Food, feed and building-material plants still stack sacks, cartons and crates by hand at the end of the line, or with fixed machines that handle one pattern. They need a floor-mounted four-axis palletizing robot arm that lifts a full gripper from a conveyor, swings it round and sets it down flat on any of several pallets. The load must stay level all the way.

We build robots and sell them through system integrators, who add gripper and guarding. They move the arm with a fork-lift truck, bolt it to a concrete floor and expect to change worn cables within a shift. The load must not drop when power fails, and an axis that overruns must be stopped mechanically without writing off the arm. The control cabinet stands apart and is not part of this job.

We have turning, milling, grinding, gear cutting, sheet-metal work, welding and painting. Suppliers nearby offer castings, forgings, extrusions, mouldings and heat treatment.

| Need | Target or limit |
|---|---|
| Payload, gripper included | 180 kg |
| Reach, slew axis to flange axis | 3,060 mm |
| Speed: slew, shoulder, elbow, flange | 114, 108, 118, 295 °/s |
| Turning range | slew ±180°, flange ±360° |
| Load inertia about flange axis | 75 kg m² |
| Tilt of the loaded flange | at most 0.3° |
| Repeatability | ±0.1 mm |
| Mass | at most 1,120 kg |
| Base on the floor | within 1.2 × 1.0 m |
| Motors | at most 21.5 kW in all, 400 V three-phase |
| Surroundings | IP54, 0 to 45 °C |
| Tool face | ISO 9409-1-160-6-M10 |
| Volume | 600 a year |
| Works cost without cabinet | €25,000 |

**Design reasoning**

**Keeping the load flat**

The flange needs height, radius, slew and its own rotation, but never tilt. I could drive the wrist's pitch with a fifth motor and let the controller level it. With the flange axis 310 mm ahead of the wrist pivot, that motor would hold 180 × 9.81 × 0.31 = 547 N m all day, and would hang at the end of the arm. Two parallelograms do the same with two links, four pins and a loose plate at the elbow, which also suits the €25,000.

Their short sides are 475 mm. What matters is how flat they get at the ends of travel. The rear one rises 151° from forward, so with the upper arm from 40° back to 90° forward it never comes closer than 21° to its dead point. The front one rises 36°, and at 17° of forearm lift it has 19° left. There the load alone pulls the top link with 547 / (0.475 × sin 19°) = 3.5 kN. The lever there is only 155 mm, so an error of 0.1 mm in a link's length tilts the flange 0.037°. Arms and links are therefore bored to ±0.1 mm between centres.

**Getting to 3,060 mm**

The shoulder stands 285 mm ahead of the slew axis. Upper arm and forearm are 1,175 and 1,315 mm between axes. Opened to 164° they span 2,466 mm, so reach is 285 + 2,466 + 310 = 3,061 mm.

The elbow motor could sit low and push the forearm through a rod. That takes its 88 kg with reducer off the elbow, about 1,000 N m at the shoulder. But at 164° a 475 mm crank parallel to a straight forearm has a lever of only 475 × sin 16° = 131 mm, and holding 3,600 N m would load the rod with 27 kN. I put the drive in the elbow.

**The shoulder is the hard axis**

Load and a 63 kg wrist give 243 × 9.81 × 2.466 = 5,880 N m. With the arms I estimate 9,400. A 7.5 kW motor of 48 N m through 165:1 makes 7,920 N m before losses, and I count on 6,700. Something must carry the rest. A counterweight giving 3,500 N m at 0.6 m weighs about 595 kg, half the permitted mass. A bought nitrogen balancer, 28 kN rising to 34 kN, pushes on a crank pin 135 mm from the axis and weighs about 20 kg. It leaves the drive about 6,100 N m, or 6,300 with the gas at 0 °C.

That thin margin settles the materials. Each kilogram at the wrist costs 24 N m, so the 400 N m left are worth 16 kg. Forearm, wrist housing, elbow plate and links are therefore A356 aluminium. Base, turntable and upper arm sit low or near the shoulder and are ductile iron. Just past halfway along the upper arm, even a box as narrow as its near face, 194 × 180 mm with 10 mm walls, has 405 cm³, so the peak 16,000 N m gives 40 MPa.

**The four drives**

I use cycloidal reducers whose own main bearings carry the next link. One arc minute at full reach is 0.9 mm, so I want little backlash. All four reach their speeds at 3,000 rpm.

- Slew: 5.5 kW, 88/24 × 43 = 158:1, 3,900 N m rated and 9,800 peak. A loaded cycle should ask for about 9,000.
- Shoulder: 6,700 and 16,000 N m; the cycle peaks near 11,500. Its 18 M16 carrier screws, at 90 kN each on a 270 mm circle, hold 33 kN m by friction at 0.15.
- Elbow: 5.5 kW, 152:1, 4,400 and 11,000 N m. Load and wrist take 243 × 9.81 × 1.315 = 3,130, about 3,600 with the forearm.
- Flange: 3 kW, 61:1, 740 and 1,850 N m. Turning 75 kg m² up to 295°/s takes 0.21 s, before the rotor's share.

The three large motors share one flange and shaft, so one spigot size and one keyed shaft end serve them all. Every motor has a brake. The shoulder's holds 100 × 165 = 16,500 N m, 1.75 times the load with no gas at all.

**Cables through the slew axis**

Ten cables and an air hose must twist through 360°. Wound round the outside, they would catch on the stop and the fork truck. I take them up the middle, which needs a hollow reducer, and so an offset motor driving a centre gear. A steel tube of 88 mm bore carries them. From a clamp in the base to the tube's top they run free for 1,600 mm, mostly in a loop in the base, which takes the twist. Everything for the arm plugs into six keyed couplers and an air union on the turntable, so the dress pack comes off without opening the base.

**Stops that give way**

A fixed slew stop would cost travel: a 70 mm tab and a 60 mm post at 432 mm radius take 17°. My post is a dog that slides 73 mm each way. Tab and dog need 65, so the full ±180° is free, with 1° over. In an overrun the tab's neck bends. At the shoulder, a soft steel peg bends between two horns. At the elbow, two crush tubes, 40 × 2 mm, yield at about 56 kN, above the 38 and 50 kN that the drive can push. All are cheap and come off with the arm in place. As drawn, the levelling links take no blow: a safety switch trips when the forearm lifts too far.

**How the pieces are made**

At 600 a year, sand casting suits the large hollow shapes. Welding the turntable would mean many plates, distortion and hours against the cost aim; metal dies for a 1.6 m forearm would not pay back. Sand asks for draft, core openings and cast pads. The three big iron castings are stress-relieved before their seats are cut. Pins, shafts and bearing covers are turned; sheet brackets and panels are laser-cut. The wrist shaft is shrunk into the aluminium forearm, at least 0.035 mm tight. At 60 °C the aluminium outgrows the steel by about 0.024 mm, so it still grips.

**Building and servicing it**

The base gets floor plate, stop, seal, reducer and centre gear. The turntable, with its tube pressed in, is lowered over them, and the base harness is drawn up. The upper arm follows with its reducer, then the balancer, pinned empty and charged later. Forearm, wrist and links come next, then the three large motors and the dress pack. Each reducer has a filler and a drain, and reamed holes set the axes to zero.

**Check against the brief**

- Payload 180 kg: not shown yet. The brakes hold it by calculation, but the shoulder's 6,300 of 6,700 N m and the slew's 9,000 of 9,800 rest on my estimates. Both must be worked out again from the final weights of the castings, then tested.
- Reach: met, 3,061 mm.
- Speeds: to be tested with 180 kg. The ratios give 114, 109, 118 and 295 °/s, but only at 3,000 rpm, the motors' top speed, where they have less torque to spare.
- Turning range: met. The flange has no hard stop, so the gripper's lines must allow ±360°.
- Load inertia: met by calculation, 1,850 / 75 = 25 rad/s².
- Tilt: missed in one corner. I estimate up to 0.26° elsewhere, but 0.31 to 0.39° with the upper arm fully back and the forearm fully up. To be measured on the first arm. Before release the controller has to bar that corner to a loaded arm, at some cost in height near the column, which the buyer has yet to accept; the measurement sets how far the bar reaches.
- Repeatability: to be tested.
- Mass: missed. My sum is about 1,280 kg, 14% over. The iron turntable is the place to look. Before release turntable, base and upper arm must lose at least 160 kg between them, plus the weight of the two stops still to be added; how thin their walls can go has to be worked out, and may cost tilt.
- Base: met, 904 mm wide and about 1,080 mm long with its sockets. For the concrete floor it has eight holes for M20 anchors; their pull at the drives' peak torques is still to be calculated.
- Motors: met, 5.5 + 7.5 + 5.5 + 3 = 21.5 kW at 400 V.
- IP54: to be tested on drives, plugs and base. The upper arm's empty hollow is covered but not sealed; the forearm's is open at a window.
- 0 to 45 °C: to be tested, and tight. Hot gas with full slew torque and speed brings the shoulder bearings to about 14,700 of 15,000 N m and 41 of 46 kN at once, which the reducer's supplier must confirm.
- Tool face: met, six M10 on a 160 mm circle.
- Power failure: met by calculation for a load at rest, with brakes of 16,500 against 9,400 N m at the shoulder and 72 × 152 = 10,900 against 3,600 at the elbow. How far a load at full speed sinks before they stop it has to be worked out and tested.
- Overruns: the stops for slew, shoulder and the folded or stretched elbow are calculated, to be tested. Missed for a forearm that lifts too far, where only the switch and the brakes hold it, and for the flange, which has no stop. Before release the elbow plate needs a crushable stop that catches the forearm short of the links' dead point at 36°, past which the load can tip, and the flange a stop with trailing dogs that leaves ±360° free. Plate, links, pins and the shoulder's 46 kN bearings must be recalculated for the blow, where with the upper arm fully back the elbow's peak torque alone gives 11,000 / (0.475 × sin 21°) = 65 kN, and both stops eat into the 16 kg to spare at the wrist. The model doesn't have these changes yet: it lacks both stops, and its turntable, base and upper arm are still the heavy ones.
- Cable change and fork-lift handling: provided for by couplers and two tunnels in the base; the shift is to be timed.
- Volume and cost: not costed; a priced parts list at 600 a year must be set against the €25,000 before release. Passive levelling, shared motor seats and sand castings serve them.

One risk lies in the shop: motor seats must hold a position tolerance of 0.1 mm (0.2 on the forearm), measured from a reducer's seat, closer than our mills usually hold on castings this size. First articles must prove it.

design.py (build123d, millimetres) builds the pieces and their assembly, and ends with product, the parts list, where each made piece names the folder of its shop programs. Its other words: bodies: what moves as one, the first standing still; joins: how the copies of a body hold; joints: a tree, each at 0 in the pose drawn; stops: copies that meet at the end of a range; loops: pins that close a linkage; couples: gears, screws, belts and cables; followers: pushed along until they touch; cables: drawn only; order: each copy with the way it comes from, and how far; show: about six seconds of the product at work; stands: false if it is held, hung or bolted down; mounted: what a wall, door or bench holds; yearly: how many are made in a year; spec: the ratings, loads, sizes and flows of such a product; drives: what moves each axis; tools: tool points with their payload; unit: two parts of one bought reducer or screw; tolerances: datums, sizes and fits that matter, by piece. Part 1 of 5:

FILE: design.py
"""Four-axis palletizing robot: 180 kg payload, 3060 mm reach, wrist kept level by two parallelograms."""
import math
from collections import namedtuple
from functools import cache

from build123d import *


# ---------------------------------------------------------------- skeleton
# The arm lies in the XZ plane. Its links are drawn flat: X along the link, Z out of the arm's middle plane toward the harness side.
SHOULDER = (285, 750)
UPPER_ARM, FOREARM, SHORT_SIDE = 1175, 1315, 475
J4_AHEAD, FLANGE_BELOW = 310, 232
LEAN, DIP, SLEW = -25.5, 11, 7
REAR_HORN, FRONT_HORN = 151, 36  # directions of the parallelograms' short sides
CRANK, ANCHOR, BALANCER_Z = (60, -121), (-416, 597), 283  # the balancer's pins, on the upper arm and on the turntable
DRAFT = 1.5
FLIP = Rot(180, 0, 0)
SIDE = Plane.XZ.location


def polar(radius, angle, centre=(0, 0)):
    return centre[0] + radius * math.cos(math.radians(angle)), centre[1] + radius * math.sin(math.radians(angle))


def ring(d, count, first=0):
    return [polar(d / 2, first + 360 * k / count) for k in range(count)]


def groups(d, count, pitch):
    """Three groups of screws, between the three crankshafts of a reducer."""
    return [polar(d / 2, 120 * g + pitch * (k - (count - 1) / 2)) for g in range(3) for k in range(count)]


def grid(x, y):
    return [(x, y), (-x, y), (-x, -y), (x, -y)]


ELBOW = polar(UPPER_ARM, 90 - LEAN, SHOULDER)
WRIST = polar(FOREARM, -DIP, ELBOW)
REAR_EYE, FRONT_EYE = polar(SHORT_SIDE, REAR_HORN), polar(SHORT_SIDE, FRONT_HORN)
POST_EYE = polar(SHORT_SIDE, REAR_HORN, SHOULDER)

# ---------------------------------------------------------------- bought drives, bearings and seals
Motor = namedtuple("Motor", "size flange frame brake encoder spigot pilot circle screw shaft reach key tip_screw")
MAIN_MOTOR = Motor(size=180, flange=18, frame=290, brake=100, encoder=65, spigot=114.3, pilot=3.2, circle=200, screw=12, shaft=35, reach=79, key=(10, 8, 50, 5), tip_screw=10)
SHOULDER_MOTOR = MAIN_MOTOR._replace(frame=336, brake=120)
WRIST_MOTOR = Motor(size=130, flange=12, frame=140, brake=50, encoder=40, spigot=110, pilot=4, circle=145, screw=8, shaft=22, reach=55, key=(6, 6, 32, 3.5), tip_screw=6)
POWER_THREAD, SIGNAL_THREAD, SOCKET_HEIGHT, SOCKET_THREAD, ENCODER_SEAM = 28, 17, 26, 12, 8
POWER_PLUG, SIGNAL_PLUG = (36, 62), (23, 46)  # across, long

# z = 0 is the face on which the case is screwed down; the carrier's face lies toward +z. An O-ring closes each side; grease passes along the three crankshafts
Reducer = namedtuple("Reducer", "flange thick spigot body back front face carrier circle count screw taps case_ring face_ring cranks dowel")
J1_REDUCER = Reducer(500, 25, 430, 424, -69, 38, 51, 400, 470, 16, 12, [(16, groups(360, 4, 12))], 440, 317, 240, polar(180, 60))
J2_REDUCER = Reducer(416, 30, 350, 346, -18, 118, 133, 316, 388, 20, 12, [(16, groups(270, 6, 16))], 360, 232, 180, polar(135, 60))
J3_REDUCER = Reducer(370, 23, 316, 308, -80, 36, 49, 294, 346, 16, 12, [(12, groups(266, 6, 13.5)), (16, groups(200, 2, 22))], 321, 168, 130, polar(133, 48))
J4_REDUCER = Reducer(244, 24, 190, 184, -33, 57, 62, 160, 226, 12, 8, [(12, groups(126, 3, 30))], 200, 100, 72, polar(63, 52))
DOWEL, DOWEL_SUNK, ZERO_PIN = 10, 12, 16  # a diamond pin clocks each carrier on its pilot; a pin through two reamed holes sets J1, J2 and J3 to zero
GREASE_GAP = 3
SPIGOT_LENGTH, CORD, CORD_GROOVE = 18, 3, (4, 2.3)
InputGear = namedtuple("InputGear", "sleeve long gear tip head")
MAIN_INPUT, WRIST_INPUT = InputGear(60, 90, 44, 120, 109), InputGear(35, 62, 26, 84, 77)
SHOULDER_INPUT = MAIN_INPUT._replace(tip=198)  # passes right through its reducer
RATIO = {"J1": 43, "J2": 165, "J3": 152, "J4": 61}

Taper = namedtuple("Taper", "name bore outside total inner outer roller count angle lean apex middle")
PIVOT_BEARING = Taper("30208", 40, 80, 19.75, 18, 16, 9.4, 17, 13.856, 11.992, -131.026, 144.387)
WRIST_BEARING = Taper("30210", 50, 90, 21.75, 20, 17, 9.4, 20, 15.996, 14.12, -127.99, 143.474)
ELBOW_BEARING = Taper("30212", 60, 110, 23.75, 22, 19, 11.8, 19, 14.931, 13.126, -170.172, 187.151)
GEAR_BEARING = (120, 150, 16)  # 61824
CRANK_BEARING, NEEDLES = (40, 90, 38), (60, 72, 35)  # BS2-2308-2RS, NK 60/35
Seal = namedtuple("Seal", "shaft outside wide")
SEAL_35, SEAL_50, SEAL_60, SEAL_80, SEAL_100 = Seal(35, 52, 7), Seal(50, 72, 8), Seal(60, 80, 8), Seal(80, 100, 10), Seal(100, 120, 12)
NEEDLE_SEAL, NEEDLE_SEAL_AT = Seal(NEEDLES[0] - 1.5, NEEDLES[1], 4), NEEDLES[2] / 2 + 1  # its lip is drawn free, 1.5 under the pin; it stands clear of the cage
LIP_PLAY = 12  # each seal is pressed home on a lip, whose bore is so much over the shaft
HEAD = {3: 5.5, 4: 7, 5: 8.5, 6: 10, 8: 13, 10: 16, 12: 18, 16: 24, 20: 30}  # ISO 4762
CLEAR = {3: 3.4, 4: 4.5, 5: 5.5, 6: 6.6, 8: 9, 10: 11, 12: 13.5, 16: 17.5, 20: 22}
COUNTERBORE = {4: 8, 6: 11, 8: 15, 10: 18, 12: 20, 16: 26, 20: 33}
LOCK_NUT = {6: (10, 5.2, 7), 20: (30, 18, 24)}  # ISO 7040: across flats, hexagon, overall
PITCH = {3: 0.5, 4: 0.7, 5: 0.8, 6: 1, 8: 1.25, 10: 1.5, 12: 1.75, 16: 2}
PLUG_THREAD, PLUG_LENGTH, NIPPLE_THREAD, NIPPLE_LENGTH = 14, 10, 10, 5.5  # DIN 906 M14x1.5, DIN 3405 M10x1
FINE_PITCH, PORT_TAPPED, EYEBOLT = {PLUG_THREAD: 1.5, NIPPLE_THREAD: 1}, 14, 16
PLAY, PILOT_PLAY, GRIP = 0.04, 0.1, 0.025  # comes off pins, and off pilots over 100; goes on every bearing seat of a shaft, n6
DRIVE_PLAY = 0.03  # the pilots of motors and reducers are h7, in H7 seats
SHIM = 0.5  # DIN 988 rings, picked from 0.1 to 1 at assembly to set each pair of taper rollers
BONDED_SEAL = {6: (6.7, 10, 1), 10: (10.7, 16, 1.5)}  # keeps the grease from passing along the screw in a motor's shaft


# ---------------------------------------------------------------- ways to draw
def outline(corners, plane=Plane.XY):
    """A closed wire through corners (x, y, radius)."""
    ends = []
    for before, (x, y, radius), after in zip(corners[-1:] + corners, corners, corners[1:] + corners):
        here = Vector(x, y)
        a, b = (Vector(*before[:2]) - here).normalized(), (Vector(*after[:2]) - here).normalized()
        half = math.radians(a.get_angle(b)) / 2
        run = radius / math.tan(half)
        crown = here + (a + b).normalized() * (radius / math.sin(half) - radius) if radius else None
        ends.append((here + a * run, crown, here + b * run))
    edges = []
    for (start, crown, end), following in zip(ends, ends[1:] + ends):
        if crown is not None:
            edges.append(Edge.make_three_point_arc(start, crown, end))
        edges.append(Edge.make_line(end, following[0]))
    return plane.from_local_coords(Wire(edges))


def inset(corners, by):
    """The same outline, moved inward."""
    hand = math.copysign(1, sum(p[0] * q[1] - q[0] * p[1] for p, q in zip(corners, corners[1:] + corners)))
    moved = []
    for before, (x, y, radius), after in zip(corners[-1:] + corners, corners, corners[1:] + corners):
        a, b = Vector(x - before[0], y - before[1]).normalized(), Vector(after[0] - x, after[1] - y).normalized()
        shift = Vector(-a.Y - b.Y, a.X + b.X) * (hand * by / (1 + a.dot(b)))
        moved.append((x + shift.X, y + shift.Y, radius and max(radius - by * math.copysign(1, hand * a.cross(b).Z), 2)))
    return moved


def oblong(x0, y0, x1, y1, radius):
    return [(x0, y0, radius), (x1, y0, radius), (x1, y1, radius), (x0, y1, radius)]


def stack(levels, plane=Plane.XY):
    """A solid with straight sides through levels (height, corners)."""
    return Solid.make_loft([outline(corners, plane.offset(z)) for z, corners in levels], ruled=True)


def round_off(solid, plane, heights, radius):
    level = [e for e in solid.edges() for z in heights if all(abs(plane.to_local_coords(e @ t).Z - z) < 1e-4 for t in (0, 0.5, 1))]
    return solid.fillet(radius, level) if radius else solid


def prism(corners, z0, z1, edge=0, draft=DRAFT, plane=Plane.XY):
    """Full size at z0 and drafted toward z1, where its edge is rounded: a pad, or the sand that forms a pocket."""
    return round_off(stack([(z0, corners), (z1, inset(corners, abs(z1 - z0) * math.tan(math.radians(draft))))], plane), plane, [z1], edge)


def slab(corners, z0, parting, z1, edge=0, draft=DRAFT, plane=Plane.XY):
    """Full size at the parting and drafted both ways; with a negative draft, the sand that forms a window."""
    return round_off(stack([(z, inset(corners, abs(z - parting) * math.tan(math.radians(draft)))) for z in (z0, parting, z1)], plane), plane, [z0, z1], edge)


def turned(profile, at=Location()):
    """A solid of revolution about z through (r, z) or (r, z, corner radius)."""
    return Solid.revolve(Face(outline([(*p, 0)[:3] for p in profile], Plane.XZ)), 360, Axis.Z).moved(at)


def boss(centre, radius, z0, parting, z1, edge=3):
    """A round boss, drafted both ways from the parting, or from the end that lies nearest to it."""
    widest = min(max(parting, z0), z1)
    side = [(radius - abs(z - widest) * math.tan(math.radians(DRAFT)), z, 0 if z == widest else edge) for z in sorted({z0, widest, z1})]
    return turned([(0, z0), *side, (0, z1)], Pos(*centre))


def disc(d, z0, z1, at=Location()):
    return Solid.make_cylinder(d / 2, z1 - z0, Plane.XY.offset(z0)).moved(at)


# Machined features. Each goes from its frame's origin toward -z.
Cut = namedtuple("Cut", "kind at d depth")
LEAD_IN, SUNK_HEAD = 1, 22.4


def cuts(kind, frame, d, depth, spots=((0, 0),)):
    """kind: drill, ream, tap, plug (fine thread), port (the same, drilled on beyond it), mill (flat floor) or seat (H7, with a lead-in)."""
    return [Cut(kind, frame * Pos(*spot), d, depth) for spot in spots]


def sunk_screws(frame, size, sunk, through, spots):
    return cuts("mill", frame, COUNTERBORE[size], sunk, spots) + cuts("drill", frame * Pos(0, 0, -sunk), CLEAR[size], through - sunk, spots)


def ream_stock(d):
    return 0.5 if d > 20 else 0.2


def machine(features):
    """Cuts the features from the part that is being built."""
    tools = []
    for kind, at, d, depth in features:
        r = d / 2
        lip = [(r, -LEAD_IN), (r + LEAD_IN, 0), (r + LEAD_IN, 0.5)] if kind == "seat" else [(r, 0.5)]
        drilled = r - (FINE_PITCH[d] if kind == "port" else ream_stock(d)) / 2
        floor = [(0, -depth - 0.6 * drilled), (drilled, -depth)] if kind in ("ream", "port") else [(0, -depth)]
        wall = [(drilled, -PORT_TAPPED), (r, -PORT_TAPPED)] if kind == "port" else [(r, -depth)]
        tools.append(turned([*floor, *wall, *lip, (0, 0.5)], at))
    add(tools, mode=Mode.SUBTRACT)


def near(x, y, z):
    return Pos(x, y, z)


def far(x, y, z):
    return Pos(x, y, z) * FLIP


def motor_seat(frame, motor, seal, wall, soft=False):
    """Soft: in aluminium, whose threads are longer."""
    return [*cuts("seat", frame, motor.spigot, 5), *cuts("seat", frame * Pos(0, 0, -5), seal.outside, seal.wide + 1),
            *cuts("mill", frame * Pos(0, 0, -6 - seal.wide), seal.shaft + 4, wall - 6 - seal.wide), *cuts("tap", frame, motor.screw, 2 * motor.screw + 6 * soft, ring(motor.circle, 4, 45))]


def case_seat(frame, reducer, soft=False):
    return cuts("seat", frame, reducer.spigot, SPIGOT_LENGTH + 4) + cuts("tap", frame, reducer.screw, 2 * reducer.screw + 4 * soft, ring(reducer.circle, reducer.count))


def dowel_hole(carrier, reducer):
    """In the piece that is screwed to a carrier, given the reducer's frame."""
    return Cut("ream", carrier * far(*reducer.dowel, reducer.face), DOWEL, DOWEL_SUNK + 2)


def grease_gap(carrier, reducer):
    """Leads the grease from the crankshafts to a port, inside the carrier's O-ring."""
    return Cut("mill", carrier * far(0, 0, reducer.face), reducer.face_ring - 6, GREASE_GAP)


# ---------------------------------------------------------------- pivots of the levelling links
# A pivot's frame: z = 0 on the face that carries the pin
EYE_RADIUS, EYE_GAP, EYE_LENGTH, CARRIER_LENGTH = 59, 4, 56, 64
PIN_HEAD, PIN_SUNK, PIN_SCREWS = 72, 24, ring(52, 6, 30)
PIVOT_SHOULDER, PIVOT_LIP = 15, 6.5
HORN_SPREAD = 40  # the top link pulls beside the wrist's horn, whose bearings stand apart to take that moment
PIVOT_BACK = PIVOT_SHOULDER + 2 * PIVOT_BEARING.total
PIVOT_SETBACK = PIVOT_BEARING.total - PIVOT_BEARING.inner
PIVOT_FACE = EYE_GAP + EYE_LENGTH
LINK_FAR = 186
LINK_NEAR, LINK_MIDDLE = LINK_FAR + EYE_LENGTH, LINK_FAR + EYE_LENGTH / 2
WASHER_THICK, COVER_THICK, COVER_SUNK = 8, 10, 6.5
COVER_CORD, COVER_GROOVE, GROOVE_DEPTH = 2, (-1.2, -3.8), 1.6  # the O-ring on a cover's spigot is squeezed 20%
Cover = namedtuple("Cover", "outside bore inside spigot room screws")
PIVOT_COVER = Cover(113, PIVOT_BEARING.outside, 66, PIVOT_FACE - PIVOT_BACK - SHIM, 2.5, ring(96, 6))
WRIST_COVER = Cover(148, WRIST_BEARING.outside, 76, 5, -2, ring(128, 6, 30))
ELBOW_COVER = Cover(148, ELBOW_BEARING.outside, 102, 17.25, -2, ring(126, 6, 30))
PIVOT_SHIM, WRIST_SHIM, ELBOW_SHIM, STUB_SHIM = (63, 80), (70, 90), (90, 110), (45, 55)


def eye_cuts(pivot, spread=0):
    """Spread: the room between the two bearings."""
    mouth, shoulder = pivot * Pos(0, 0, PIVOT_FACE + spread), pivot * Pos(0, 0, PIVOT_SHOULDER)
    return [*cuts("seat", mouth, PIVOT_BEARING.outside, PIVOT_FACE + spread - PIVOT_SHOULDER), *cuts("seat", shoulder, SEAL_50.outside, PIVOT_SHOULDER - PIVOT_LIP),
            *cuts("mill", pivot * Pos(0, 0, PIVOT_LIP), SEAL_50.shaft + LIP_PLAY, PIVOT_LIP - EYE_GAP), *cuts("tap", mouth, 6, 14, PIVOT_COVER.screws)]


def carrier_cuts(pivot, length):
    back = pivot * far(0, 0, -length)
    return [*cuts("seat", pivot, PIN_HEAD, PIN_SUNK), *sunk_screws(back, 8, 9, length - PIN_SUNK, PIN_SCREWS), *cuts("tap", back, 10, length - PIN_SUNK)]  # the middle thread jacks the pin out


PIN_TIP, PIN_SEAT = PIVOT_BACK - PIVOT_SETBACK - 0.5, PIVOT_BEARING.bore + GRIP


def pin_profile(spread=0):
    head, land, shoulder, tip = (PIN_HEAD - PLAY) / 2, SEAL_50.shaft / 2, PIVOT_SHOULDER + PIVOT_SETBACK, PIN_TIP + spread
    return [(0, -PIN_SUNK), (head - 1, -PIN_SUNK), (head, 1 - PIN_SUNK), (head, 0), (land, 0), (land, shoulder - 1.5), (land - 0.8, shoulder), (PIN_SEAT / 2, shoulder), (PIN_SEAT / 2, tip - 1), (PIN_SEAT / 2 - 1, tip), (0, tip)]


def pin_cuts(spread=0):
    return cuts("tap", far(0, 0, -PIN_SUNK), 8, 17, PIN_SCREWS) + cuts("tap", near(0, 0, PIN_TIP + spread), 10, 20)


def lathe_piece(profile, features=()):
    with BuildPart() as piece:
        with BuildSketch(Plane.XZ):
            with BuildLine():
                Polyline(*profile, close=True)
            make_face()
        revolve(axis=Axis.Z)
        if features:
            machine(features)
    return piece.part


def make_link_pin():
    return lathe_piece(pin_profile(), pin_cuts())


def make_horn_pin():
    return lathe_piece(pin_profile(HORN_SPREAD), pin_cuts(HORN_SPREAD))


def cover_profile(cover, grooved=True):
    out, pilot, inside, floor, (top, bottom) = cover.outside / 2, (cover.bore - 2 * PLAY) / 2, cover.inside / 2, cover.bore / 2 - GROOVE_DEPTH, COVER_GROOVE
    groove = [(pilot, bottom), (floor, bottom), (floor, top), (pilot, top)] * grooved
    return [(0, cover.room), (inside, cover.room), (inside, -cover.spigot), (pilot - 0.5, -cover.spigot), (pilot, 0.5 - cover.spigot), *groove, (pilot, 0), (out, 0), (out, COVER_THICK - 1), (out - 1, COVER_THICK), (0, COVER_THICK)]


def cover_cuts(cover):
    return sunk_screws(near(0, 0, COVER_THICK), 6, COVER_SUNK, COVER_THICK, cover.screws)


def make_pivot_cover():
    return lathe_piece(cover_profile(PIVOT_COVER), cover_cuts(PIVOT_COVER))


def make_wrist_cover():
    return lathe_piece(cover_profile(WRIST_COVER), cover_cuts(WRIST_COVER))


def make_elbow_cover():
    return lathe_piece(cover_profile(ELBOW_COVER), cover_cuts(ELBOW_COVER))


def sleeve_profile(bore, outside, length, edge=0.5):
    r, out = bore / 2, outside / 2
    return [(r, 0), (out - edge, 0), (out, edge), (out, length - edge), (out - edge, length), (r, length)]


COUNTERSINK = [(SUNK_HEAD / 2, WASHER_THICK), (CLEAR[10] / 2, WASHER_THICK - (SUNK_HEAD - CLEAR[10]) / 2)]
PIN_WASHER, ELBOW_WASHER = (sleeve_profile(CLEAR[10], outside, WASHER_THICK)[:-1] + COUNTERSINK for outside in (52, 78))


HORN_SPACER = sleeve_profile(PIVOT_BEARING.bore + 0.2, 52, HORN_SPREAD)


def make_horn_spacer():
    return lathe_piece(HORN_SPACER)


def make_pin_washer():
    return lathe_piece(PIN_WASHER)


def make_elbow_washer():
    return lathe_piece(ELBOW_WASHER)


# ---------------------------------------------------------------- harness fittings
SLEEVE, CLAMP_HEIGHT, CLAMP_FOOT, CLAMP_SCREWS = 50, 40, (60, 104, 6), [(0, 43), (0, -43)]
BRACKET_THICK, BRACKET_REACH, BRACKET_SCREWS = 10, 108, [(0, 16), (0, -16)]
BRACKET_OUTLINE = [(-18, -30, 8), (56, -30, 20), (78, -52, 6), (BRACKET_REACH + 30, -52, 6), (BRACKET_REACH + 30, 52, 6), (78, 52, 6), (56, 30, 20), (-18, 30, 8)]
BRACKET_TAPS = cuts("tap", near(BRACKET_REACH, 0, BRACKET_THICK), 8, BRACKET_THICK, CLAMP_SCREWS)
HATCH_HOLE, HATCH_COVER, HATCH_THICK, HATCH_SCREWS = 80, 120, 3, ring(102, 4, 45)  # where the cores are drawn out


def pad(frame, length, width, depth, radius=10):
    """A cast pad whose top lies on the frame."""
    grown = depth * math.tan(math.radians(3))
    return prism(oblong(-length / 2 - grown, -width / 2 - grown, length / 2 + grown, width / 2 + grown, radius + grown), -depth, 0, 2, 3).moved(frame)


def hatch_pad(frame, depth):
    return boss((0, 0), HATCH_COVER / 2 + 4, -depth, -depth, 0, 2).moved(frame)


def make_clamp_bracket():
    with BuildPart() as bracket:
        with BuildSketch():
            add(Face(outline(BRACKET_OUTLINE)))
            with Locations(*BRACKET_SCREWS):
                Circle(CLEAR[8] / 2, mode=Mode.SUBTRACT)
        extrude(amount=BRACKET_THICK)
        machine(BRACKET_TAPS)
    return bracket.part


def make_hatch_cover():
    with BuildPart() as cover:
        with BuildSketch():
            Circle(HATCH_COVER / 2)
            with Locations(*HATCH_SCREWS):
                Circle(CLEAR[6] / 2, mode=Mode.SUBTRACT)
        extrude(amount=HATCH_THICK)
    return cover.part


SHEET, SHEET_BEND = 5, 5
Stepped = namedtuple("Stepped", "foot rise roof wide screws holes")  # a strip bent to a Z; the holes in its roof are place and diameter
GUARD = Stepped(38, 82, 124, 82, [(12, 24), (12, -24)], [])
# The dress pack plugs in on the turntable, so that it is changed without opening the base
AIR_THREAD, COUPLER_BACK, COUPLER_NUT = 16, 20, 5
COUPLERS = {"J3 power": ((73, -60), POWER_THREAD), "J3 signal": ((73, -20), SIGNAL_THREAD), "J4 power": ((73, 20), POWER_THREAD), "J4 signal": ((73, 60), SIGNAL_THREAD),
            "switch": ((109, -6), SIGNAL_THREAD), "tool": ((109, 32), SIGNAL_THREAD), "air": ((109, 68), AIR_THREAD)}
COUPLER_BRACKET = Stepped(38, 150, 86, 170, [(16, 40), (16, -40)], [(spot, across + 0.5) for spot, across in COUPLERS.values()])
COUPLER_TOP = SHEET + COUPLER_NUT + 1 + SOCKET_THREAD


def make_stepped(shape):
    t, r, wall, rise = SHEET, SHEET_BEND, shape.foot, shape.rise
    section = [(0, 0, 0), (wall + t, 0, r + t), (wall + t, rise - t, r), (wall + shape.roof, rise - t, 0), (wall + shape.roof, rise, 0), (wall, rise, r + t), (wall, t, r), (0, t, 0)]
    with BuildPart() as strip:
        extrude(Face(outline(section, Plane.XZ)), shape.wide / 2, both=True)
        machine(cuts("drill", near(0, 0, t), CLEAR[6], t, shape.screws) + [Cut("drill", near(*spot, rise), d, t) for spot, d in shape.holes])
    return strip.part


# ---------------------------------------------------------------- base
BASE_WALL, BASE_SKIRT, FOOT_HEIGHT, BASE_TOP, BASE_RING = 9, 15, 44, 335, 28
BASE_LEVELS = [(BASE_SKIRT, 449, 253, 16), (FOOT_HEIGHT + 4, 446, 249, 16), (232, 347, 150, 22), (272, 313, 129.5, 290)]  # height, flats, half a side, corner
NECK = [(0, 266), (316, 266), (308, 284, 20), (307, 300, 8), (288, 304, 4), (287, BASE_TOP, 3), (0, BASE_TOP)]
NECK_ROOM = [(0, 255), (305, 255), (296, 284, 6), (278, 294, 4), (276, BASE_TOP - BASE_RING, 6), (0, BASE_TOP - BASE_RING)]
FOOT = [(205, 205, 10), (452, 205, 14), (452, 372, 30), (372, 452, 30), (205, 452, 14)]
RAMP = [(280, -5, 0), (600, -5, 0), (600, FOOT_HEIGHT - 6, 0), (478, 54, 110), (418, 140, 0), (280, 140, 0)]  # along the diagonal, high
TUNNEL, TUNNEL_WALL = [(226, 134, 10), (386, 134, 10), (339, 222, 10), (190, 222, 10)], 8  # for the tines of a fork-lift truck, one along each side
ANCHORS, ANCHOR_HOLE, LEVELLERS = grid(402, 332) + grid(332, 402), 24, grid(394, 394)  # eight M20 anchors
LOCATORS, LOCATOR = [(424, 282), (424, -282)], 16  # for two pins in the floor
BOX_SLOPE, BOX_REAR, BOX_WALL = 10, (-577, 130), 14
BOX_LEVELS = [(BASE_SKIRT + 2, 188, 10), (250, 176, 10), (290, 95, 10)]  # height, half width, corner
BOX_FACE = Pos(BOX_REAR[0], 0, BOX_REAR[1]) * Rot(0, BOX_SLOPE - 90, 0)
BOX_OPENING, PANEL, PANEL_THICK, GASKET_THICK, GASKET_SQUEEZE = (150, 266), (200, 322), 6, 6, 2
PANEL_SPACER = (CLEAR[6], 10, GASKET_THICK - GASKET_SQUEEZE)  # the screws clamp through these, not through the foam
EARTH_TAB, BASE_EARTH = oblong(-12, -13, 12, 55, 4), BOX_FACE * near(0, 119, -25)  # behind the panel
FLOOR_AT, FLOOR_THICK, LEDGE_WIDE, LEDGE_THICK = far(0, 0, 22), 2, 18, 8  # the plate that closes the base from below
FLOOR_HALF = [(432, 244, 10), (244, 432, 10), (-244, 432, 10), (-432, 244, 10), (-432, 166, 3), (-578, 166, 10)]
FLOOR = FLOOR_HALF + [(x, -y, r) for x, y, r in reversed(FLOOR_HALF)]
FLOOR_CORNERS = [(x, y) for x, y, _ in inset(FLOOR, LEDGE_WIDE / 2)]
FLOOR_SCREWS = FLOOR_CORNERS + [((a[0] + b[0]) / 2, (a[1] + b[1]) / 2) for a, b in zip(FLOOR_CORNERS, FLOOR_CORNERS[1:] + FLOOR_CORNERS) if math.dist(a, b) > 300]
PANEL_SCREWS, PANEL_CORNER, OPENING_CORNER = grid(88, 148) + grid(88, 50), 8, 20
STOP_AT, STOP_BLOCK, STOP_SCREWS, STOP_DOWELS, STOP_DOWEL = near(-432, 0, 300), (104, 300, 38), grid(38, 104) + grid(38, 132), [(38, 0), (-38, 0)], 16
DOG_POST, DOG_FOOT, DOG_LONG, DOG_HEIGHT, DOG_TRAVEL = 22, (45, 24), 60, 122, 73
BUFFER_BLOCK = (40, 20, 24)  # wide, high, long
SUMP_FLOOR, SUMP_RADIUS, SUMP_BOSS, SUMP_SEAL = 254, 217, (75, 232, 260), 247  # the grease chamber under the J1 reducer
SUMP_DUCT, DRAIN_PAD, DRAIN_AT = oblong(-11, 200, 11, 302, 5), oblong(-19, 290, 19, 336, 6), Pos(0, 335, 263) * Rot(-90, 0, 0)
BLANK, BLANKS = 8, [Rot(0, 0, side + way * 27) * Pos(352, 0, 247) * Rot(0, 0, way * 6) * Rot(0, 35, 0) for side in (90, -90) for way in (1, -1)]  # threads in the shoulder, closed by set screws
J1_ZERO = polar(270, 140)
RATING_PLATE, RATING_AT = (128, 84, 1), (-478, 196)
J1_CASE_AT = near(0, 0, BASE_TOP)
BASE_CUTS = [*cuts("seat", J1_CASE_AT, J1_REDUCER.spigot, BASE_RING), *cuts("tap", J1_CASE_AT, 12, BASE_RING, ring(J1_REDUCER.circle, J1_REDUCER.count)),
             *cuts("mill", near(0, 0, 72), 44, 72 - FOOT_HEIGHT + 4, ANCHORS), *cuts("drill", near(0, 0, FOOT_HEIGHT - 4), ANCHOR_HOLE, FOOT_HEIGHT - 4, ANCHORS),
             *cuts("tap", near(0, 0, FOOT_HEIGHT + 2), 10, FOOT_HEIGHT + 2, LEVELLERS), *cuts("tap", STOP_AT, 12, 23, STOP_SCREWS), *cuts("tap", BOX_FACE, 6, BOX_WALL + 1, PANEL_SCREWS),
             *cuts("tap", FLOOR_AT, 5, LEDGE_THICK, FLOOR_SCREWS), Cut("tap", BASE_EARTH, 6, BOX_WALL), *cuts("ream", STOP_AT, STOP_DOWEL, 18, STOP_DOWELS), *(Cut("tap", at, BLANK, 14) for at in BLANKS),
             Cut("seat", near(0, 0, SUMP_BOSS[2]), SEAL_100.outside, SUMP_BOSS[2] - SUMP_SEAL), Cut("mill", near(0, 0, SUMP_SEAL), SEAL_100.shaft + LIP_PLAY, SUMP_SEAL - SUMP_BOSS[1]), Cut("port", DRAIN_AT, PLUG_THREAD, 36),
             Cut("ream", J1_CASE_AT * Pos(*J1_ZERO), ZERO_PIN, 16), *cuts("ream", far(0, 0, 0), LOCATOR, FOOT_HEIGHT + 20, LOCATORS)]


def octagon(flat, half, radius):
    return [(x * c - y * s, x * s + y * c, radius) for c, s in ((1, 0), (0, 1), (-1, 0), (0, -1)) for x, y in ((flat, -half), (flat, half))]


def box_plan(z, half, radius, wall=0):
    return oblong(BOX_REAR[0] + (z - BOX_REAR[1]) * math.tan(math.radians(BOX_SLOPE)) + (wall and BOX_WALL), wall - half, -240, half - wall, radius)


def tunnels(grown=0, reach=600):
    return [prism(inset(TUNNEL, -grown), -reach, reach, draft=0, plane=Plane.YZ).moved(Rot(0, 0, a)) for a in (0, 180)]


def sump_room():
    radius, low, high = SUMP_BOSS
    top, lip = BASE_TOP - BASE_RING, (SEAL_100.shaft + LIP_PLAY) / 2 - 3
    with BuildPart() as room:
        add(turned([(0, low), (lip, low), (lip, high), (radius, high, 2), (radius + 4, SUMP_FLOOR, 2), (SUMP_RADIUS - 1, SUMP_FLOOR, 6), (SUMP_RADIUS, top), (0, top)]))
        add(prism(SUMP_DUCT, SUMP_FLOOR + 24, SUMP_FLOOR, 3))
    return room.part


@cache
def base_room():
    below = -40
    with BuildPart() as room:
        add(stack([(below, octagon(BASE_LEVELS[0][1] - 14, BASE_LEVELS[0][2] - 6, 10))] + [(z - 8 * (k > 1), octagon(flat - BASE_WALL - 1, half - 4.6, max(r - BASE_WALL - 1, 10))) for k, (z, flat, half, r) in enumerate(BASE_LEVELS)]))
        add(turned(NECK_ROOM))
        add(stack([(z, box_plan(z, half, r, BASE_WALL)) for z, half, r in [(below + 1, BOX_LEVELS[0][1] - 2, 8), (BOX_LEVELS[1][0] - 6, BOX_LEVELS[1][1], 8), (BOX_LEVELS[2][0] - 16, BOX_LEVELS[2][1] + 16, 8)]]))
        add(tunnels(TUNNEL_WALL), mode=Mode.SUBTRACT)
        add(turned([(0, SUMP_BOSS[1]), (SUMP_BOSS[0], SUMP_BOSS[1], 3), (SUMP_BOSS[0] + 12, SUMP_FLOOR - BASE_WALL, 6), (SUMP_RADIUS + BASE_WALL - 1, SUMP_FLOOR - BASE_WALL, 14), (SUMP_RADIUS + BASE_WALL, BASE_TOP), (0, BASE_TOP)]), mode=Mode.SUBTRACT)
        add(prism(inset(SUMP_DUCT, -BASE_WALL - 2), BASE_TOP, SUMP_FLOOR - BASE_WALL, 8), mode=Mode.SUBTRACT)
        add((disc(1400, -LEDGE_THICK, 0) - prism(inset(FLOOR, LEDGE_WIDE), -LEDGE_THICK, 0, draft=0)).moved(FLOOR_AT), mode=Mode.SUBTRACT)
        add(prism(EARTH_TAB, -BOX_WALL, 0, draft=0).moved(BASE_EARTH), mode=Mode.SUBTRACT)
    return room.part


@cache
def base_outside():
    with BuildPart() as foot:
        add(slab(FOOT, 0, BASE_SKIRT, 150))
        add(prism(RAMP, -200, 200, draft=0, plane=Plane.XZ).moved(Rot(0, 0, 45)), mode=Mode.INTERSECT)
    with BuildPart() as base:
        add(stack([(z, octagon(*rest)) for z, *rest in BASE_LEVELS]))
        add(turned(NECK))
        add([foot.part.moved(Rot(0, 0, 90 * k)) for k in range(4)])
        add(stack([(z, box_plan(z, half, r)) for z, half, r in BOX_LEVELS]))
        add([pad(STOP_AT, STOP_BLOCK[0] + 12, STOP_BLOCK[1] + 12, 44), prism(DRAIN_PAD, 240, 277, 4)])
    return base.part


def box_opening(outward):
    return prism(oblong(-BOX_OPENING[0] / 2, -BOX_OPENING[1] / 2, BOX_OPENING[0] / 2, BOX_OPENING[1] / 2, OPENING_CORNER), outward, -BOX_WALL - 10, draft=0).moved(BOX_FACE)


@cache
def base_casting():
    with BuildPart() as base:
        add(base_outside())
        add(base_room(), mode=Mode.SUBTRACT)
        add([*tunnels(), box_opening(5), sump_room()], mode=Mode.SUBTRACT)
    return base.part


def make_base():
    with BuildPart() as base:
        add(base_casting())
        machine(BASE_CUTS)
    return base.part


def make_floor_plate():  # bedded on sealant
    with BuildPart() as plate:
        with BuildSketch():
            add(Face(outline(FLOOR)))
            with Locations(*FLOOR_SCREWS):
                Circle(CLEAR[5] / 2, mode=Mode.SUBTRACT)
        extrude(amount=FLOOR_THICK)
    return plate.part


STOP_SUNK, STOP_CORNER = 12, 8
STOP_BLOCK_CUTS = sunk_screws(near(0, 0, STOP_BLOCK[2]), 12, STOP_SUNK, STOP_BLOCK[2], STOP_SCREWS) + cuts("ream", near(0, 0, STOP_BLOCK[2]), STOP_DOWEL, STOP_BLOCK[2] + 1, STOP_DOWELS)
SLOT_END = DOG_TRAVEL + DOG_LONG / 2 + BUFFER_BLOCK[2]
STOP_SLOTS = [(DOG_POST + 1, 2 * SLOT_END - 8, STOP_BLOCK[2], 8), (DOG_FOOT[0] + 2, 2 * SLOT_END, DOG_FOOT[1] + 0.3, 6)]  # wide, long, deep from below, corner


def make_stop_block():
    with BuildPart() as block:
        with BuildSketch():
            RectangleRounded(*STOP_BLOCK[:2], STOP_CORNER)
        extrude(amount=STOP_BLOCK[2])
        for wide, long, deep, corner in STOP_SLOTS:
            with BuildSketch():
                RectangleRounded(wide, long, corner)
            extrude(amount=deep, mode=Mode.SUBTRACT)
        machine(STOP_BLOCK_CUTS)
    return block.part


def make_stop_dog():
    """Pushed along its slot by the turntable's tab, so that J1 reaches 180 degrees either way before the dog meets a buffer."""
    with BuildPart() as dog:
        with BuildSketch():
            Rectangle(DOG_FOOT[0], DOG_LONG)
        extrude(amount=DOG_FOOT[1])
        with BuildSketch():
            Rectangle(DOG_POST, DOG_LONG)
        extrude(amount=DOG_HEIGHT)
    return dog.part


def make_buffer_block():
    with BuildPart() as buffer:
        with BuildSketch():
            Rectangle(*BUFFER_BLOCK[:2])
        extrude(amount=BUFFER_BLOCK[2])
        fillet(buffer.edges().filter_by(Axis.Y), 4)
    return buffer.part


def make_rating_plate():
    with BuildPart() as plate:
        with BuildSketch():
            RectangleRounded(*RATING_PLATE[:2], 3)
        extrude(amount=RATING_PLATE[2])
    return plate.part


# Panel coordinates: x up the slope, z outward
SOCKET_CUTOUT, SOCKET_SCREWS, POWER_AT, SIGNAL_AT = (36, 86), grid(16, 51.5), (-38, 66), (-38, -62)  # size 16B bulkhead housings
SOCKET_BACK, UNION_BACK = 22, 24  # from the outer face
AIR_AT, EARTH_AT, LUG_THICK, TOOTHED_WASHER = (48, 105), (8, 118), 1, (6.4, 11, 0.7)
BOARD, BOARD_THICK, BOARD_AT, BOARD_SCREWS, STANDOFF, STANDOFF_THREAD = (50, 90), 1.6, (42, -70), grid(20, 40), 10, 6
BOARD_CORNER, BOARD_IN, BOARD_OUT = 3, (0, -36), (-17, 0)
PACK, PACK_AT, PACK_SCREWS = (36, 56, 34), (42, 32), [(0, 35), (0, -35)]  # its drawer opens to the outside
# A level shelf on the panel carries the clamp that grips the fixed end of the cables' loop, so that the base's harness draws out with the panel
SHELF_TOP, SHELF, SHELF_FOOT, SHELF_SCREWS = 12, (230, 112), 31, [(-10, y) for y in (-40, 0, 40)]
SHELF_AT = Pos(SHELF_TOP, 0) * Rot(0, 90 - BOX_SLOPE, 0)
LOOP_CLAMP, LOOP_BORE, LOOP_GAP, LOOP_SCREWS = (93, 121, 30), 70, 1, [(0, 47), (0, -47)]  # DIN 3015-1, group 7: high, long, wide
LOOP_SEAT = Pos(SHELF[0] - LOOP_CLAMP[2] / 2, 0)
LOOP_AXIS = LOOP_SEAT * Pos(0, 0, -SHEET - LOOP_CLAMP[0] / 2) * Rot(0, 90, 180)
PANEL_TAPS = [*(cut for at in (POWER_AT, SIGNAL_AT) for cut in cuts("tap", near(*at, PANEL_THICK), 4, PANEL_THICK, SOCKET_SCREWS)), *cuts("tap", near(*BOARD_AT, PANEL_THICK), 3, PANEL_THICK, BOARD_SCREWS),
              *cuts("tap", near(*PACK_AT, PANEL_THICK), 3, PANEL_THICK, PACK_SCREWS), *cuts("tap", near(0, 0, PANEL_THICK), 6, PANEL_THICK, [EARTH_AT, *SHELF_SCREWS])]


def make_connector_panel():
    with BuildPart() as panel:
        with BuildSketch():
            RectangleRounded(*PANEL, PANEL_CORNER)
            with Locations(*PANEL_SCREWS):
                Circle(CLEAR[6] / 2, mode=Mode.SUBTRACT)
            with Locations(POWER_AT, SIGNAL_AT):
                RectangleRounded(*SOCKET_CUTOUT, 3, mode=Mode.SUBTRACT)
            with Locations(PACK_AT):
                RectangleRounded(PACK[0] + 1, PACK[1] + 1, 3, mode=Mode.SUBTRACT)
            with Locations(AIR_AT):
                Circle(AIR_THREAD / 2 + 0.25, mode=Mode.SUBTRACT)
        extrude(amount=PANEL_THICK)
        machine(PANEL_TAPS)
    return panel.part


def make_loop_shelf():
    toe, knee = polar(SHELF_FOOT, -90 - BOX_SLOPE), SHEET * math.tan(math.radians(90 - BOX_SLOPE) / 2)
    section = [(*toe, 0), (0, 0, SHEET_BEND + SHEET), (SHELF[0], 0, 0), (SHELF[0], -SHEET, 0), (knee, -SHEET, SHEET_BEND), (*polar(SHEET, -BOX_SLOPE, toe), 0)]
    with BuildPart() as shelf:
        extrude(Face(outline(section, Plane.XZ)), SHELF[1] / 2, both=True)
        machine(cuts("drill", LOOP_SEAT, CLEAR[6], SHEET, LOOP_SCREWS) + cuts("drill", SHELF_AT.inverse(), CLEAR[6], SHEET + 1, SHELF_SCREWS))
    return shelf.part


def make_panel_gasket():  # closed-cell EPDM
    with BuildPart() as gasket:
        with BuildSketch():
            RectangleRounded(*PANEL, PANEL_CORNER)
            RectangleRounded(*BOX_OPENING, OPENING_CORNER, mode=Mode.SUBTRACT)
            with Locations(*PANEL_SCREWS):
                Circle(PANEL_SPACER[1] / 2, mode=Mode.SUBTRACT)
        extrude(amount=GASKET_THICK)
    return gasket.part


def make_battery_board():
    with BuildPart() as board:
        with BuildSketch():
            RectangleRounded(*BOARD, BOARD_CORNER)
            with Locations(*BOARD_SCREWS):
                Circle(1.6, mode=Mode.SUBTRACT)
        extrude(amount=BOARD_THICK)
    return board.part


# ---------------------------------------------------------------- turntable and J1 gearing
MODULE, PINION_TEETH, GEAR_TEETH, BACKLASH = 3, 24, 88, 0.12
GEAR_Z, GEAR_WIDE, GEAR_SCREWS, GEAR_PILOT, PILOT_RECESS, GEAR_BORE = 488, 30, ring(158, 6), 130, 6, 108
CARRIER_TOP, CARRIER_CLOCK, PILOT_DEPTH = BASE_TOP + J1_REDUCER.face, 43, 8
TABLE_RADIUS, TABLE_BOTTOM, TABLE_PARTING, TABLE_TOP, TABLE_PLATE = 365, 370, 418, 440, 13
TABLE = [(0, TABLE_BOTTOM), (TABLE_RADIUS - 2, TABLE_BOTTOM, 5), (TABLE_RADIUS, TABLE_PARTING), (TABLE_RADIUS - 1, TABLE_TOP, 18), (0, TABLE_TOP)]
TABLE_HOLLOW = [(0, 330), (354, 330), (351, TABLE_TOP - TABLE_PLATE, 14), (216, TABLE_TOP - TABLE_PLATE, 8), (212, CARRIER_TOP - PILOT_DEPTH, 3), (0, CARRIER_TOP - PILOT_DEPTH)]
TAB_AT, TAB_CIRCLE, TAB_SPREAD, TAB_BOLT = far(0, 0, TABLE_BOTTOM - 3), 628, 24, 20  # the stop tab's two bolts stand outside the base's top ring
TAB_BOLTS, TAB_PAD = [polar(TAB_CIRCLE / 2, a) for a in (TAB_SPREAD, -TAB_SPREAD)], (70, 52)
TAB_PADS = [TAB_AT * Rot(0, 0, a) * Pos(TAB_CIRCLE / 2 + 8, 0) for a in (TAB_SPREAD, -TAB_SPREAD)]
TABLE_RIBS, RIB_BOTTOM = {0: 44, TAB_SPREAD: 28, 120: 10, 186: 14, 222: 28, 246: 16, 270: 12, 318: 12, -TAB_SPREAD: 28}, 382  # direction and thickness
GEAR_ROOM, GEAR_HOUSING, ROOF_UNDER, ROOF_TOP = 143, 155, 526, 560
GEAR_BEARING_Z, TUBE, TUBE_WALL, TUBE_BOTTOM, TUBE_COLLAR, MOUTH, MOUTH_SCREWS = 524, SEAL_100.shaft, 6, 226, (112, 4), 132, ring(120, 4, 45)
GEAR_SEAT_TOP, ROOF_BORE, TUBE_CORD_SEAT = GEAR_BEARING_Z + GEAR_BEARING[2] + 0.5, TUBE + 0.4, (TUBE + 4.8, 4)  # the outer ring floats; the tube has an O-ring under its collar and turns in the base's seal
J1_MOTOR_ANGLE, J1_MOTOR_Z = 102, 600
J1_MOTOR_AT = Rot(0, 0, J1_MOTOR_ANGLE) * near(MODULE * (PINION_TEETH + GEAR_TEETH) / 2, 0, J1_MOTOR_Z) * Rot(0, 0, -90)
J1_CARRIER_AT = J1_CASE_AT * Rot(0, 0, CARRIER_CLOCK)
J1_SCREW_SEAT = TABLE_TOP - 2
CHEEK_FACE, CHEEK_BACK, CHEEK_RIM, CHEEK_MOTOR, CHEEK_RADIUS = 35, -5, -44, -25, 196
HORN_BACK, HORN_FACE, FRONT_HORN_FACE, REAR_HORN_FACE = -38, 130, 83, 103  # the horns meet only the end of the stop peg, whose neck is free to bend; leaning back, the arm has less inertia and less room
PEDESTAL = [(74, 430, 0), (380, 430, 0), (400, 490, 60), (428, 540, 80), (470, 690, 0), (100, 690, 0), (74, 600, 60)]
BOX_BACK, BOX_HOLE, BOX_HOLE_AT = -88, 56, (300, 492)  # on its far side the pedestal is a closed box, against the balancer's twist
PEDESTAL_BOX = [(204, 430, 0), (380, 430, 0), (400, 490, 60), (428, 540, 80), (462, 661, 0), (180, 661, 0), (180, 570, 0), (204, 520, 40)]
BOX_RUNOUT = [(0, 420, 0), (-BOX_BACK, 420, 0), (-BOX_BACK, 565, 60), (-CHEEK_RIM - 4, 650, 0), (0, 650, 0)]
PEDESTAL_POCKET = [(224, 450, 16), (345, 450, 16), (378, 520, 40), (388, 552, 12), (285, 532, 200), (224, 544, 14)]
KNEE, KNEE_HALF = [(340, 384, 0), (364, 384, 6), (394, 430, 30), (408, 482, 200), (431, 545, 0), (415, 550, 0), (376, 470, 90), (312, 436, 0), (340, 430, 0)], 88  # the flange along the pedestal's front
FRONT_STOP = [(400, 500, 7), (440, 555, 90), (566, 622, 7), (492, 660, 7), (450, 595, 200), (380, 545, 7)]
REAR_STOP_ANGLE = 123  # the buffer meets the rear horn 0.4 degrees past J2's range, and the front one 0.6
REAR_STOP = [(*polar(r, a, SHOULDER), 7) for r, a in ((184, 100), (220, 112), (222, REAR_STOP_ANGLE), (298, REAR_STOP_ANGLE), (290, 140), (212, 164), (184, 176), (186, 157), (186, 138), (186, 119))]
REAR_STOP_POCKET = [(*polar(r, a, SHOULDER), 12) for r, a in ((196, 126), (262, 130), (256, 141), (196, 156))]
REAR_STOP_WEB, FRONT_STOP_NOTCH = [(*polar(r, a, SHOULDER), 7) for r, a in ((186, 84), (292, 120), (280, 134), (186, 134), (186, 109))], (polar(265, -21, SHOULDER), 56)
REAR_STOP_FLOOR = 32  # of the horn's pocket; J2's zero pin goes through it from the far side
J2_ZERO, ZERO_LEAN = (240, 135), -30  # radius and direction of the hole in the rear horn, and the upper arm's lean when pinned
BUTTRESS, BUTTRESS_X, WEB_THICK = [(0, 430, 0), (160, 430, 0), (148, 505, 20), (0, 530, 0)], (212, 319), 13
FAR_BUTTRESS, FAR_BUTTRESS_X = [(80, 430, 0), (200, 430, 0), (196, 450, 0), (80, 545, 0)], 213
WALL_OUT, WALL_THICK, WALL_BOTTOM, REAR_FACE, REAR_THICK = 361, 14, 448, -365, 26
WALL_SHAPE = [(-380, WALL_BOTTOM - 14, 0), (110, WALL_BOTTOM - 14, 0), (110, 452, 0), (-30, 600, 420), (-215, 724, 230), (-380, 728, 0)]
FRAME_PLAN = [(REAR_FACE + 3, -100, 6), (REAR_FACE + 3, -WALL_OUT, 36), (110, -WALL_OUT, 0), (110, -100, 0)]
FRAME_FLOOR = [(REAR_FACE + 6, -104, 0), (REAR_FACE + 6, 3 - WALL_OUT, 36), (50, 3 - WALL_OUT, 0), (0, -300, 0), (-220, -230, 0), (-300, -104, 0)]
FRAME_FOOTING = [(0, 430), (356, 430), (356, TABLE_PARTING - 6), (TABLE_RADIUS - 2, TABLE_PARTING - 6), (TABLE_RADIUS - 2, 460), (0, 460)]  # joins the frame's floor to the table
TOWER, TOWER_TOP, TOWER_PAD, TOWER_WEB_Y, TOWER_WEB_THICK = oblong(-380, -214, -138, -72, 10), 733, 28, -143, 11
TOWER_WEB = [(REAR_FACE + 10, WALL_BOTTOM + 4, 0), (-320, WALL_BOTTOM + 4, 0), (-290, 430, 0), (-172, 430, 0), (-172, 640, 60), (-145, TOWER_TOP - 10, 0), (REAR_FACE + 10, TOWER_TOP - 10, 0)]
TOWER_TIE, TIE_ANGLE, TIE_THICK = [(GEAR_ROOM + 4, 430, 0), (232, 430, 0), (232, TOWER_TOP - 10, 0), (192, TOWER_TOP - 10, 0), (156, 590, 120), (92, ROOF_TOP - 4, 0), (GEAR_ROOM + 4, ROOF_TOP - 10, 0)], 220, 16  # takes the balancer's push and the link's pull from the tower's pad into the gear housing
WALL_HOLE, WALL_HOLE_D, WALL_TAPS, ROD_WINDOW = (-150, 538), 96, [(-289, 661), (-241, 661)], (66, 150)
WALL_CLAMP_AT, GUARD_AT = SIDE * near(-52, 515, WALL_OUT), SIDE * near(-246, 532, WALL_OUT)
POST_SCREWS = [(x, y) for x in (-320, -294, -181, -155) for y in (-90, -196)]
BRACKET_BOLTS = grid(102, 38)
ANCHOR_SEAT = Pos(REAR_FACE, -BALANCER_Z, ANCHOR[1]) * Rot(0, -90, 0)
COUPLERS_AT = near(0, -135, ROOF_TOP) * Rot(0, 0, 90)
TABLE_CLAMP_AT = near(-128, -262, 466) * Rot(0, 0, 245)  # holds the cables down under the balancer

J2_CARRIER_AT = SIDE * far(*SHOULDER, CHEEK_FACE - PILOT_DEPTH + J2_REDUCER.face)
POST_DOWELS, POST_DOWEL = [(-268, -90), (-207, -196)], 40  # a round dowel and a diamond one, so long
J2_MOTOR_AT = SIDE * far(*SHOULDER, CHEEK_MOTOR) * Rot(0, 0, -90)
J2_SCREW_SEAT = CHEEK_BACK + 2
J1_PLUG = near(*polar(110, 190), ROOF_TOP)  # to fill; the base has the drain
J2_PLUG = J2_MOTOR_AT * Pos(104, 0)  # to drain; the upper arm has the filler
GATE_FLAT = TABLE_RADIUS - 3  # where the gate is milled off
TURNTABLE_HOLDS = [*cuts("drill", near(0, 0, TABLE_TOP), 9, TABLE_PLATE + 2, [polar(300, a) for a in (36, 70, 150, 175, 285, 305)]),  # drains, which also hold it for machining
                   *cuts("drill", SIDE * near(0, 0, CHEEK_FACE + 2), 9, 90, [(180, 480), BOX_HOLE_AT, (104, 610)])]
TURNTABLE_CUTS = [*cuts("seat", far(0, 0, CARRIER_TOP - PILOT_DEPTH), J1_REDUCER.carrier, PILOT_DEPTH),
                  *sunk_screws(near(0, 0, TABLE_TOP) * Rot(0, 0, CARRIER_CLOCK), 16, TABLE_TOP - J1_SCREW_SEAT, TABLE_TOP - CARRIER_TOP, J1_REDUCER.taps[0][1]),
                  *cuts("seat", far(0, 0, ROOF_UNDER), GEAR_BEARING[1], GEAR_SEAT_TOP - ROOF_UNDER), *cuts("mill", far(0, 0, GEAR_SEAT_TOP), 138, 2.5),
                  *cuts("mill", near(0, 0, ROOF_TOP), *TUBE_CORD_SEAT), *cuts("seat", near(0, 0, ROOF_TOP - TUBE_CORD_SEAT[1]), ROOF_BORE, 13), *cuts("tap", near(0, 0, ROOF_TOP), 5, 10, MOUTH_SCREWS),
                  *cuts("tap", COUPLERS_AT, 6, 12, COUPLER_BRACKET.screws), *sunk_screws(near(0, 0, TABLE_TOP), TAB_BOLT, TAB_BOLT, TABLE_TOP - TAB_AT.position.Z, TAB_BOLTS),
                  *motor_seat(J1_MOTOR_AT, MAIN_MOTOR, SEAL_80, J1_MOTOR_Z - ROOF_TOP), Cut("port", J1_PLUG, PLUG_THREAD, ROOF_TOP - ROOF_UNDER),
                  *cuts("seat", SIDE * near(*SHOULDER, CHEEK_FACE), J2_REDUCER.carrier, PILOT_DEPTH), *motor_seat(J2_MOTOR_AT, MAIN_MOTOR, SEAL_60, CHEEK_FACE - PILOT_DEPTH - CHEEK_MOTOR),
                  grease_gap(J2_CARRIER_AT, J2_REDUCER), Cut("port", J2_PLUG, PLUG_THREAD, CHEEK_FACE - PILOT_DEPTH - CHEEK_MOTOR), dowel_hole(J1_CARRIER_AT, J1_REDUCER), dowel_hole(J2_CARRIER_AT, J2_REDUCER),
                  Cut("ream", near(*J1_ZERO, TABLE_TOP), ZERO_PIN, TABLE_TOP - BASE_TOP), Cut("ream", SIDE * near(*polar(*J2_ZERO, SHOULDER), REAR_HORN_FACE), ZERO_PIN, REAR_STOP_FLOOR + 2),
                  *cuts("ream", near(0, 0, TOWER_TOP), DOWEL, 18, POST_DOWELS), *cuts("tap", TABLE_CLAMP_AT, 8, 14, CLAMP_SCREWS), Cut("tap", near(SHOULDER[0], -14, SHOULDER[1] + CHEEK_RADIUS), EYEBOLT, 28),
                  *sunk_screws(SIDE * far(*SHOULDER, CHEEK_BACK), 16, J2_SCREW_SEAT - CHEEK_BACK, CHEEK_FACE - PILOT_DEPTH - CHEEK_BACK, J2_REDUCER.taps[0][1]),
                  *cuts("tap", near(0, 0, TOWER_TOP), 12, TOWER_PAD, POST_SCREWS), *cuts("tap", ANCHOR_SEAT, 16, REAR_THICK + 7, BRACKET_BOLTS),
                  *cuts("tap", SIDE * near(0, 0, WALL_OUT), 12, WALL_THICK, WALL_TAPS), *cuts("tap", WALL_CLAMP_AT, 8, WALL_THICK + 3, CLAMP_SCREWS), *cuts("tap", GUARD_AT, 6, WALL_THICK + 3, GUARD.screws), *TURNTABLE_HOLDS]


def gear_room():
    with BuildPart() as room:
        add(turned([(0, 340), (GEAR_ROOM + 2, 340), (GEAR_ROOM, ROOF_UNDER, 5), (0, ROOF_UNDER)]))
        add(slab(oblong(-78, -70, 78, 78, 30), 455 - J1_MOTOR_Z, -90, ROOF_TOP - J1_MOTOR_Z, 6).moved(J1_MOTOR_AT))
    return room.part


def pedestal_room():
    return (slab(PEDESTAL_POCKET, BOX_BACK + 16, -30, 12, 8) + disc(BOX_HOLE, BOX_BACK - 1, -30, Pos(*BOX_HOLE_AT))).moved(SIDE)


def frame_room():
    """Between side wall and rear wall, which thicken downward."""
    return prism([(REAR_FACE + 1 + REAR_THICK, -20, 0), (REAR_FACE + 1 + REAR_THICK, WALL_THICK - WALL_OUT - 3, 14), (150, WALL_THICK - WALL_OUT - 3, 0), (150, -20, 0)], TOWER_TOP + 10, 400, draft=1)


def web(profile, thick, frame, top):
    """An upright web on the table, in the frame's XZ plane: so thick at its top, and drafted."""
    return (prism(profile, -thick, thick, draft=0, plane=Plane.XZ) & prism(oblong(-500, -thick / 2, 500, thick / 2, 0), top, 420, draft=-1)).moved(frame)


def buttress(profile, x, side):
    """Stands out from the pedestal, and thins toward its tip."""
    tip = side * (max(n for n, _, _ in profile) + 1)
    taper = prism(oblong(x - WEB_THICK / 2, 400, x + WEB_THICK / 2, 600, 0), -tip, side, draft=-1, plane=Plane.XZ)
    return prism([(side * n, z, r) for n, z, r in profile], x - WEB_THICK, x + WEB_THICK, draft=0, plane=Plane.YZ) & taper


@cache
def turntable_casting():
    with BuildPart() as frame:  # side wall, rear wall and the tower under the link post
        add(prism(FRAME_PLAN, WALL_BOTTOM, TOWER_TOP, draft=0))
        add(frame_room(), mode=Mode.SUBTRACT)
        add(prism(WALL_SHAPE, 50, 400, draft=0, plane=Plane.XZ), mode=Mode.INTERSECT)
        add(prism(FRAME_FLOOR, WALL_BOTTOM + 1, WALL_BOTTOM + 15, draft=0))
        add(prism(FRAME_FLOOR, 400, WALL_BOTTOM + 2, draft=0) & turned(FRAME_FOOTING))
        add(prism(TOWER, TOWER_TOP - TOWER_PAD, TOWER_TOP, draft=0))
        add(web(TOWER_WEB, TOWER_WEB_THICK, Pos(0, TOWER_WEB_Y), TOWER_TOP))
        add(pad(ANCHOR_SEAT, 246, 126, 20))
        add(prism(oblong(-ROD_WINDOW[1] / 2, -ROD_WINDOW[0] / 2, ROD_WINDOW[1] / 2, ROD_WINDOW[0] / 2, 16), 5, -40, draft=1).moved(ANCHOR_SEAT), mode=Mode.SUBTRACT)
        add(turned([(0, -26), (WALL_HOLE_D / 2, -26), (WALL_HOLE_D / 2 + 1, 5), (0, 5)], SIDE * near(*WALL_HOLE, WALL_OUT)), mode=Mode.SUBTRACT)
    with BuildPart() as cheek:  # drawn flat, like the links
        add(boss(SHOULDER, CHEEK_RADIUS, CHEEK_RIM, 0, CHEEK_FACE))
        add(slab(PEDESTAL, CHEEK_RIM + 3, 0, CHEEK_FACE - 4))
        add(prism(PEDESTAL_BOX, 0, BOX_BACK) & prism(BOX_RUNOUT, 100, 500, draft=0, plane=Plane.YZ).moved(SIDE.inverse()))
        add(turned([(0, BOX_BACK - 5), (CHEEK_RADIUS - 12, BOX_BACK - 5), (CHEEK_RADIUS - 18, CHEEK_BACK, 8), (0, CHEEK_BACK)], Pos(*SHOULDER)), mode=Mode.SUBTRACT)
        add(boss(SHOULDER, 118, CHEEK_MOTOR, 0, 0))
        add(slab(FRONT_STOP, HORN_BACK, 0, HORN_FACE, 2) - boss(*FRONT_STOP_NOTCH, FRONT_HORN_FACE, HORN_FACE + 5, HORN_FACE + 5))
        add([slab(REAR_STOP, HORN_BACK, 0, REAR_HORN_FACE, 2), slab(REAR_STOP_WEB, HORN_BACK + 4, 0, CHEEK_FACE - 4, 2)])
        add(prism(REAR_STOP_POCKET, CHEEK_RIM - 1, REAR_HORN_FACE - REAR_STOP_FLOOR, 5), mode=Mode.SUBTRACT)
    with BuildPart() as table:
        add(turned(TABLE))
        add(turned(TABLE_HOLLOW), mode=Mode.SUBTRACT)
        add([prism(oblong(205, -thick / 2, 356, thick / 2, 0), TABLE_TOP - 8, RIB_BOTTOM).moved(Rot(0, 0, a)) for a, thick in TABLE_RIBS.items()])
        add([pad(at, *TAB_PAD, 64) for at in TAB_PADS])
        add([boss(J1_ZERO, ZERO_PIN + 2, BASE_TOP + 4, TABLE_TOP, TABLE_TOP - 8), pad(TABLE_CLAMP_AT, CLAMP_FOOT[0] + 6, CLAMP_FOOT[1] + 6, 30)])
        add(prism(oblong(335, -9, 360, 9, 4), TABLE_BOTTOM + 12, TABLE_BOTTOM - 20, 2).moved(Rot(0, 0, -40)))  # shows where J1 stands
        add(turned([(0, 430), (GEAR_HOUSING + 3, 430), (GEAR_HOUSING, ROOF_TOP, 8), (0, ROOF_TOP)]))
        add(prism(oblong(-92.5, -92.5, 92.5, 92.5, 18), 430 - J1_MOTOR_Z, 0, 2).moved(J1_MOTOR_AT))
        add(cheek.part.moved(SIDE))
        add([*(buttress(BUTTRESS, x, -1) for x in BUTTRESS_X), buttress(FAR_BUTTRESS, FAR_BUTTRESS_X, 1), slab(KNEE, -KNEE_HALF, 0, KNEE_HALF, draft=1, plane=Plane.XZ)])
        add(web(TOWER_TIE, TIE_THICK, Rot(0, 0, TIE_ANGLE), TOWER_TIE[2][1] + 1))
        add(frame.part)
        add([gear_room(), pedestal_room()], mode=Mode.SUBTRACT)
    return table.part


def make_turntable():
    with BuildPart() as table:
        add(turntable_casting())
        split(bisect_by=Plane.XZ.offset(-GATE_FLAT), keep=Keep.TOP)
        machine(TURNTABLE_CUTS)
    return table.part


TAB_THICK, TAB_NECK, TAB_TIP, TAB_ROOT, TAB_SPAN = 25, 70, 450, (256, 325), 320  # its root lies under the table
TAB_HALF = [(TAB_TIP, TAB_NECK / 2, 3), (TAB_ROOT[1], TAB_NECK / 2, 25), (TAB_ROOT[1], TAB_SPAN / 2, 30), (TAB_ROOT[0], TAB_SPAN / 2, 30)]
TAB_CUTS = cuts("drill", near(0, 0, TAB_THICK), CLEAR[TAB_BOLT], TAB_THICK, TAB_BOLTS)
